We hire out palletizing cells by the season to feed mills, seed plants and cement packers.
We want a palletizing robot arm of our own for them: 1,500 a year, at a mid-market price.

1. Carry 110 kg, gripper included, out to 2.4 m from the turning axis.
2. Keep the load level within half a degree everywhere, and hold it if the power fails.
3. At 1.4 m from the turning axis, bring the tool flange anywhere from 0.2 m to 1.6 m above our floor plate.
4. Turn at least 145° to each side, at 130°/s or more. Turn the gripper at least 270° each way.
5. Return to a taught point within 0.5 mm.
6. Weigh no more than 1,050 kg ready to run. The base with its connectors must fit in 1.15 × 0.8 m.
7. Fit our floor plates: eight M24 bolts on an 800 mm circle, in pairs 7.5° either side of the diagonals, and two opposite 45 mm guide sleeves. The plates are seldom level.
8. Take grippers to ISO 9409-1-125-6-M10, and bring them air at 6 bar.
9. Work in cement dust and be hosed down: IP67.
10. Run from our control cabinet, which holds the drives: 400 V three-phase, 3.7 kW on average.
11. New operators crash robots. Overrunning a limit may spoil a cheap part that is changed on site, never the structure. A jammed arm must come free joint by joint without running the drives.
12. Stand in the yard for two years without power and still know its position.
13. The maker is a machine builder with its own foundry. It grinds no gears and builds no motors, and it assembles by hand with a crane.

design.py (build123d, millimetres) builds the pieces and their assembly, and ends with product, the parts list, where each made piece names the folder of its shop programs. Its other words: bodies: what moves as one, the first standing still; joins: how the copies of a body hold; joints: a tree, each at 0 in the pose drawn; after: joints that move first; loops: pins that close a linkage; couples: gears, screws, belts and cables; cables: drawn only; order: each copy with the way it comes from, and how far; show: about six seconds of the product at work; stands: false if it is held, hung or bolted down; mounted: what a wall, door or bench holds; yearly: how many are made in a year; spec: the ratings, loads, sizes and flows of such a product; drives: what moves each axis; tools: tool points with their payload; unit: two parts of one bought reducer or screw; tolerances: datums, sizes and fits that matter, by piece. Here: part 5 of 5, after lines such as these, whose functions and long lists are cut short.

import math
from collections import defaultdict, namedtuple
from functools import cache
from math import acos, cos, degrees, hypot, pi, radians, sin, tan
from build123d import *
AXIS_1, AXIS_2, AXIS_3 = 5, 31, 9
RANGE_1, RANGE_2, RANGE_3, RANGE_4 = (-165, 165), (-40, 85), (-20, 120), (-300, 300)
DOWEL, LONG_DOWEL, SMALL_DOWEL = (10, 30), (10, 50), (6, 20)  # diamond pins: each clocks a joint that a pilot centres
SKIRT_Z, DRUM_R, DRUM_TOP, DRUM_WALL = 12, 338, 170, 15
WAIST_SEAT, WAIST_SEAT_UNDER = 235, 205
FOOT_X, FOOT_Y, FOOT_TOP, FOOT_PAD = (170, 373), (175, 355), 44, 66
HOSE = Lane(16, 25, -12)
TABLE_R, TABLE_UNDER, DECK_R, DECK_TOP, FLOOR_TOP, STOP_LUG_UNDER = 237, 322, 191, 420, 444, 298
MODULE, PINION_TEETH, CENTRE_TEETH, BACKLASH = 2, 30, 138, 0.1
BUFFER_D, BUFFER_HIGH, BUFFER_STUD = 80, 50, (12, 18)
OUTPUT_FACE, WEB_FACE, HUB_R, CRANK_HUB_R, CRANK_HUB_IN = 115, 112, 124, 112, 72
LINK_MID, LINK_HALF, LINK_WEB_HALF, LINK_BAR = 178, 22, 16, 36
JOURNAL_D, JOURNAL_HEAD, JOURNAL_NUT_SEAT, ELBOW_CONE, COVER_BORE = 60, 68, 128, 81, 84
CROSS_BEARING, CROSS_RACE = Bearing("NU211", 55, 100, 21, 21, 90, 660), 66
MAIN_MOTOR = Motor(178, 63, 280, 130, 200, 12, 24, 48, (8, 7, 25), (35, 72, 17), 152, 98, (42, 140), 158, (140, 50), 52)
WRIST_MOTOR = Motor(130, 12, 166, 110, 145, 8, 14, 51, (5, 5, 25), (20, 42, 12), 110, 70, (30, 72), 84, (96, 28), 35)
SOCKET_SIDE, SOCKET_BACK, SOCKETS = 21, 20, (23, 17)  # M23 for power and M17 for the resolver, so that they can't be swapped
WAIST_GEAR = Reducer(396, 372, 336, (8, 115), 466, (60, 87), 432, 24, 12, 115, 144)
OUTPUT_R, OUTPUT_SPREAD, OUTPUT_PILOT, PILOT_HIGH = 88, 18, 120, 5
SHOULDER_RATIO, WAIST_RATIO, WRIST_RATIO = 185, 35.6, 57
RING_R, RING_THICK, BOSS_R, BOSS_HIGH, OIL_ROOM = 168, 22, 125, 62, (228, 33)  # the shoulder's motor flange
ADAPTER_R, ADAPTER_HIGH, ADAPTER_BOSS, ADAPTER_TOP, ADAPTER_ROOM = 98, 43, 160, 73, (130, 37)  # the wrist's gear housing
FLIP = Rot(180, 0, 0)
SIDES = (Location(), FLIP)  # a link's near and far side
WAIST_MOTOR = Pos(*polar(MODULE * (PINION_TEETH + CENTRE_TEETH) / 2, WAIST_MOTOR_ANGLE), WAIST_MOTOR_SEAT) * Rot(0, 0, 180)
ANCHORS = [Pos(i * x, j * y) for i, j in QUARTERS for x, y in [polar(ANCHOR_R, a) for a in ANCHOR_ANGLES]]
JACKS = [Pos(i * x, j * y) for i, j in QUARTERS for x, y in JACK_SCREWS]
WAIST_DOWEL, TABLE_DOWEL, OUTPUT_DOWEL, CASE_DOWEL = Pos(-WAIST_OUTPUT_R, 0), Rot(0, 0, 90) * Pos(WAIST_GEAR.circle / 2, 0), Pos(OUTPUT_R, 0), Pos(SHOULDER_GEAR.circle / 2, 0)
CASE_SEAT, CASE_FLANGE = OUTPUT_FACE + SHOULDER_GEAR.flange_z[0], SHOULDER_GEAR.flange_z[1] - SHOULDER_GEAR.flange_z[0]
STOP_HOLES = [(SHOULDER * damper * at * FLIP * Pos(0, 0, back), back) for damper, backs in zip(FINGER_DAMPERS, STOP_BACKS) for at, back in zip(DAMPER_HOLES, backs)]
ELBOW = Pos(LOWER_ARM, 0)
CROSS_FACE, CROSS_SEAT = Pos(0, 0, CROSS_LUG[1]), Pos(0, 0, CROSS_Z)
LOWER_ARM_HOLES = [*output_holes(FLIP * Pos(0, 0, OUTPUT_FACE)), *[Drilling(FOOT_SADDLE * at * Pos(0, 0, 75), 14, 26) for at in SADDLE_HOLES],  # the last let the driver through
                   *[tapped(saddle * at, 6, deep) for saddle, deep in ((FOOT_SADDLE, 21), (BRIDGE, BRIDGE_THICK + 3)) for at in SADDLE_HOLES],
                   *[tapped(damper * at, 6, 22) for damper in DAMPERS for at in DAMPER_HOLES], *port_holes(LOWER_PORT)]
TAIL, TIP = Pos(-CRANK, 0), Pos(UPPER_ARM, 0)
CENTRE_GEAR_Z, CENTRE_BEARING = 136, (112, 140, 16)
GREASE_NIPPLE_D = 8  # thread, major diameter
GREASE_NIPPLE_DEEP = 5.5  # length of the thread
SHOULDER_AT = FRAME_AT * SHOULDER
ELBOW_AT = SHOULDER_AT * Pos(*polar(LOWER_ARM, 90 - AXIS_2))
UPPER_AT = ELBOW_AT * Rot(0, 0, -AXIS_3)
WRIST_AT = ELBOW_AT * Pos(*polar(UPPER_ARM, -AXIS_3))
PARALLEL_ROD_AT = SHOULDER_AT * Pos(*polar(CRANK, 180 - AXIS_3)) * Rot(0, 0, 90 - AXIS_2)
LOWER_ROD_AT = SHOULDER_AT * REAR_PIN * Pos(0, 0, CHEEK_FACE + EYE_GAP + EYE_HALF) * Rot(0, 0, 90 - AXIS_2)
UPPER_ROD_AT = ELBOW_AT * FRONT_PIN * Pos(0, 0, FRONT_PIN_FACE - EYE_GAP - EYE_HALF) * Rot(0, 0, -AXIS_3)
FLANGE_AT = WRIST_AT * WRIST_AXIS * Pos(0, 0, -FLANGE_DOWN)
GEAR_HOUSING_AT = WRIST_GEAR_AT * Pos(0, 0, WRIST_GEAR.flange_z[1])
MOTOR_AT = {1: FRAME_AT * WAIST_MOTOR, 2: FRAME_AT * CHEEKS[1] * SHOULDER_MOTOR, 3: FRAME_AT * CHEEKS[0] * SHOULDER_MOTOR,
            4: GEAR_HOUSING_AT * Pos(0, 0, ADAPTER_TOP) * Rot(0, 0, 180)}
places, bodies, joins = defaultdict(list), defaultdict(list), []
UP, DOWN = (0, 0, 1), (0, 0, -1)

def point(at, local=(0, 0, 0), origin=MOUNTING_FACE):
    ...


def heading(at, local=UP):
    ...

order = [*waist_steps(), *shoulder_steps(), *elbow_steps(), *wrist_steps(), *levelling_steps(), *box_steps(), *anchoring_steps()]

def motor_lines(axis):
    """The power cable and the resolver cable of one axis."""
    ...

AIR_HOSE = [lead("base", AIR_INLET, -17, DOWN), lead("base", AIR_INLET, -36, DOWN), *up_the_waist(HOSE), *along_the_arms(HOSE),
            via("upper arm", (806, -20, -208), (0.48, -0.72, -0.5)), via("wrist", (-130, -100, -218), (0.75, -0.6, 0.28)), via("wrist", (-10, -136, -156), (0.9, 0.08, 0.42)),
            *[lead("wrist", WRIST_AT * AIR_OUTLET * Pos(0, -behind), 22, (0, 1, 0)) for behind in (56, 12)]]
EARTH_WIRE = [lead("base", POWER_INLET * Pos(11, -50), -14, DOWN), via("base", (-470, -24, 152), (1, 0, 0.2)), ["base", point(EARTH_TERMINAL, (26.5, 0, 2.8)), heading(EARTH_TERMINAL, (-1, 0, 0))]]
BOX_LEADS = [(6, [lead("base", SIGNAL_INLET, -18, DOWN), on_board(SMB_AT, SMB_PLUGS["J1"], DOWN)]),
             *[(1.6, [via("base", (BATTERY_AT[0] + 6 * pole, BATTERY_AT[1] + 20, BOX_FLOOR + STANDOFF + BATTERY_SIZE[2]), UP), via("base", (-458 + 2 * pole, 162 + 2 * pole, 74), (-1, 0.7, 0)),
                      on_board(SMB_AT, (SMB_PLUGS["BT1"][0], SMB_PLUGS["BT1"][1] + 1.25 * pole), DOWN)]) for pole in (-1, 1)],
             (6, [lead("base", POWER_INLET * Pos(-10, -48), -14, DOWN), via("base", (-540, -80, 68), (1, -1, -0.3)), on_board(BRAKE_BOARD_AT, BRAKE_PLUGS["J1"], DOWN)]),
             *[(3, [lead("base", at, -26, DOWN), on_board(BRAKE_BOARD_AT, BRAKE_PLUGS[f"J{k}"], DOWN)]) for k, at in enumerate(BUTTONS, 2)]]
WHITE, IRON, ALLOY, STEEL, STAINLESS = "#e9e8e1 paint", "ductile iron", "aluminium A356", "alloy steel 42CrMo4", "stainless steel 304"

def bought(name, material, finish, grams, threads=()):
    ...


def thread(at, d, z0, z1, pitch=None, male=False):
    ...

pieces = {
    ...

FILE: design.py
    "Filler coupling": bought("oil filling coupling M16x1.5, taper thread with sealant, with dust cap", "steel", "black plastic", 70, [thread(Location(), 16, 0, -12, 1.5, True)]),
    "Buffer": bought(f"polyurethane crash buffer {BUFFER_D} x {BUFFER_HIGH} with stud M{BUFFER_STUD[0]}, 95 Shore A", "rubber", "#dddcd2 plastic", 400,
                     [thread(Location(), BUFFER_STUD[0], 0, -BUFFER_STUD[1], male=True)]),  # polyurethane on a steel stud
    "Grease nipple": bought("grease nipple M8x1, DIN 71412 A, straight", "zinc steel", WHITE, 4.4, [thread(Location(), GREASE_NIPPLE_D, -GREASE_NIPPLE_DEEP, 0, 1, True)]),
    "Hose clip": bought("rubber-lined P-clip DIN 3016, for hose 16, band 15, hole for M6", "stainless steel 304", "stainless steel", 12),
    "Motor plug": bought("keyed circular power plug M23, 8 pins, 630 V 30 A, IP67", "zinc", "black plastic", 70, [thread(Location(), SOCKETS[0], 2, 12, 1)]),
    "Resolver plug": bought("keyed circular signal plug M17, 12 pins, shielded, 60 V 3 A, IP67", "zinc", "black plastic", 40, [thread(Location(), SOCKETS[1], 2, 12, 1)]),
    "Power connector": bought("modular heavy-duty bulkhead connector 24B with gasket, 500 V, 9 poles of 40 A, 15 of 16 A and earth", "aluminium", "grey paint", 320),
    "Signal connector": bought("keyed signal socket, 8 pins, bulkhead thread M16x1.5, 30 V 2 A", "brass", "nickel", 21, [thread(Location(), 16, 0, -15, 1.5, True)]),
    "Brake release button": bought("sealed panel push button 16 mm, momentary, 24 V 3 A", "stainless steel 304", "stainless steel", 18, [thread(Location(), 16, 0, -18, 1.5, True)]),

    "Air bulkhead": bought("bulkhead hose fitting M16x1.5 with seal and push-lock barb, 10 bar", "brass", "nickel", 60, [thread(Location(), 16, 0, -14, 1.5, True)]),
    "Air outlet": bought("hose coupling with two push-lock barbs on a stud M10, 10 bar", "brass", "nickel", 110, [thread(Location(), 10, 0, -11, male=True)]),
    "Backup battery": bought("lithium primary battery pack 7.2 V 17 Ah with fuse, for the turn counters", "plastic", "black plastic", 220),
}
pieces["Base"]["threads"] = [thread(at, 12, FOOT_TOP, SKIRT_Z) for at in JACKS]
ACROSS = heading(SHOULDER_AT, DOWN)  # positive is forward and down


def hinge(name, on, moves, at, axis=ACROSS, span=None, pose=0):
    return {"name": name, "type": "hinge", "on": on, "moves": moves, "at": point(at), "axis": list(axis), **({"range": [v - pose for v in span]} if span else {})}


def close_bore(mouth, d, position=0.1):
    return {"at": point(mouth, (0, 0, -3), Location()), "d": d, "size": "H7", "position": position}


def hub_bores(face):
    return [close_bore(face, OUTPUT_PILOT, 0.15), close_bore(face * OUTPUT_DOWEL, DOWEL[0])]


CLOSE_BORES = {"Frame": [close_bore(WAIST_MOTOR, MAIN_MOTOR.spigot), close_bore(Pos(0, 0, TABLE_UNDER) * FLIP, WAIST_GEAR.body), close_bore(TABLE_DOWEL * Pos(0, 0, TABLE_UNDER) * FLIP, DOWEL[0])],
               "Motor flange": [close_bore(Pos(0, 0, BOSS_HIGH), MAIN_MOTOR.spigot)],
               "Wrist gear housing": [close_bore(Pos(0, 0, ADAPTER_TOP), WRIST_MOTOR.spigot)],
               "Lower arm": [*hub_bores(FLIP * Pos(0, 0, OUTPUT_FACE)), close_bore(CROSS_FACE, CROSS_BEARING.outer), *[close_bore(ELBOW * side * Pos(0, 0, JOURNAL_NUT_SEAT), JOURNAL_D) for side in SIDES]],
               "Crank": hub_bores(Pos(0, 0, OUTPUT_FACE))}


def pose(a1, a2, a3, a4, seconds):
    return {"move": {"axis 1": a1 - AXIS_1, "axis 2": a2 - AXIS_2, "axis 3": a3 - AXIS_3, "axis 4": a4}, "seconds": seconds}


product = {
    "name": "Four-axis palletizing robot arm, 110 kg, 2.4 m",
    "yearly": 1500,
    "pieces": pieces,
    "bodies": dict(bodies),
    "joins": joins,
    "joints": [
        hinge("axis 1", "base", "frame", Pos(0, 0, TABLE_UNDER), UP, RANGE_1, AXIS_1),
        {**hinge("axis 2", "frame", "lower arm", SHOULDER_AT * Pos(0, 0, -CASE_SEAT), ACROSS, RANGE_2, AXIS_2), "after": {"axis 3": 22 - AXIS_3}},
        {**hinge("axis 3", "frame", "crank", SHOULDER_AT * Pos(0, 0, CASE_SEAT), ACROSS, RANGE_3, AXIS_3), "after": {"axis 2": 50 - AXIS_2}},
        hinge("elbow", "lower arm", "upper arm", ELBOW_AT),
        hinge("crank pin", "crank", "parallel rod", PARALLEL_ROD_AT),
        hinge("link pivot", "lower arm", "link", ELBOW_AT * Pos(0, 0, LINK_MID)),
        hinge("frame horn", "frame", "lower rod", LOWER_ROD_AT),
        hinge("link horn", "link", "upper rod", UPPER_ROD_AT),
        hinge("wrist pivot", "upper arm", "wrist", WRIST_AT),
        hinge("axis 4", "wrist", "flange", GEAR_HOUSING_AT, UP, RANGE_4),
        hinge("centre gear", "frame", "centre gear", Pos(0, 0, WAIST_SEAT + CENTRE_GEAR_Z + 10), UP),
        *[hinge(f"rotor {k}", "wrist" if k == 4 else "frame", f"rotor {k}", at * Pos(0, 0, 12), UP if k in (1, 4) else ACROSS) for k, at in MOTOR_AT.items()],
    ],
    "loops": [{"between": ["parallel rod", "upper arm"], "at": point(UPPER_AT * TAIL), "axis": ACROSS},
              {"between": ["lower rod", "link"], "at": point(LOWER_ROD_AT * ELBOW), "axis": ACROSS},
              {"between": ["upper rod", "wrist"], "at": point(UPPER_ROD_AT * TIP), "axis": ACROSS}],
    "couples": [{"follows": "centre gear", "drive": "axis 1", "ratio": -WAIST_RATIO, "between": ["Centre gear-1", "Waist reducer carrier-1"], "unit": True},
                {"follows": "rotor 1", "drive": "centre gear", "ratio": -CENTRE_TEETH / PINION_TEETH, "between": ["Waist pinion-1", "Centre gear-1"]},
                *[{"follows": f"rotor {k + 1}", "drive": f"axis {k + 1}", "ratio": SHOULDER_RATIO, "between": [f"Shoulder input gear-{k}", f"Shoulder reducer carrier-{k}"], "unit": True} for k in (1, 2)],
                {"follows": "rotor 4", "drive": "axis 4", "ratio": WRIST_RATIO, "between": ["Wrist input gear-1", "Wrist reducer carrier-1"], "unit": True}],
    "drives": [{"joint": "axis 1", "by": ["Motor stator-3", "Motor rotor-3"], "rated": 3000, "peak": 7000, "speed": 145, "brake": True},
               {"joint": "axis 2", "by": ["Motor stator-1", "Motor rotor-1"], "rated": 3136, "peak": 7840, "speed": 110, "brake": True},
               {"joint": "axis 3", "by": ["Motor stator-2", "Motor rotor-2"], "rated": 3136, "peak": 7840, "speed": 120, "brake": True},
               {"joint": "axis 4", "by": ["Wrist motor stator-1", "Wrist motor rotor-1"], "rated": 300, "peak": 800, "speed": 400, "brake": True}],
    "tools": [{"on": "Tool flange-1", "at": point(FLANGE_AT), "payload_kg": 110}],
    # Supply, from the control cabinet, which holds the four drives, the two contactors and the stop circuit that opens them and drops the brakes:
    #   motor rails, 3 x 400 V, 10 A rated and 30 A peak on axes 1 to 3, 3.5 A and 10 A on axis 4: power connector -> power cable (4 x 2.5 mm2, axis 4 4 x 1 mm2) -> motor plug; the fourth core earths the motor
    #   brake rail, 24 V 4 A (in a rescue without the cabinet, the portable 24 V 5 Ah battery feeds this rail alone, through the same connector), and the cabinet's brake output, a bare contact: power connector -> seven-core lead -> brake release board J1; buttons 1 to 4 on J2 to J5 release one brake each
    #   brake outputs: J1 -> the same lead -> a pair in each power cable -> brake; the splices behind the power connector are not drawn
    #   earth, 6 mm2: power connector -> earth wire -> earth screw, which bonds box and base
    #   thermistors: a pair in each power cable -> power connector
    #   logic rail, 24 V 0.2 A, and the RS-485 bus: signal connector -> measurement board J1; J2 to J5 -> resolver cable (three shielded pairs) -> resolver plug -> resolvers 1 to 4
    #   backup rail, 7.2 V 0.65 mA: battery -> measurement board BT1 -> 180 ohms, diode, micropower regulator, diode -> controller and resolver amplifier alone
    #   tool air, 6 bar: air bulkhead -> red hose -> air outlet on the wrist
    "cables": [*[line for axis in MOTOR_AT for line in motor_lines(axis)], {"d": HOSE.d, "finish": "#d2321e plastic", "through": AIR_HOSE},
               {"d": 4.5, "finish": "#9fc12a plastic", "through": EARTH_WIRE},
               *[{"d": d, "finish": "grey plastic", "through": way} for d, way in BOX_LEADS]],
    "tolerances": {name: {"features": bores} for name, bores in CLOSE_BORES.items()},
    "order": order,
    "show": [pose(5, 48, 42, 0, 0.9), pose(5, 10, 0, 0, 0.9), pose(-100, 20, 5, 150, 1.2), pose(-100, 66, 52, 195, 0.9), pose(-100, 0, 0, 150, 0.9),
             pose(70, -15, 20, -150, 1.5), pose(70, 25, 70, -160, 0.9), pose(AXIS_1, AXIS_2, AXIS_3, 0, 1.1)],
    "stands": False,
    "mounted": ["Base-1", *[f"Anchor bolt-{k + 1}" for k in range(len(ANCHORS))]],
    "spec": {"grams": 950000, "volts": 400, "watts": 3700, "mates": [["Tool flange-1", "PCD 125"]]},
}
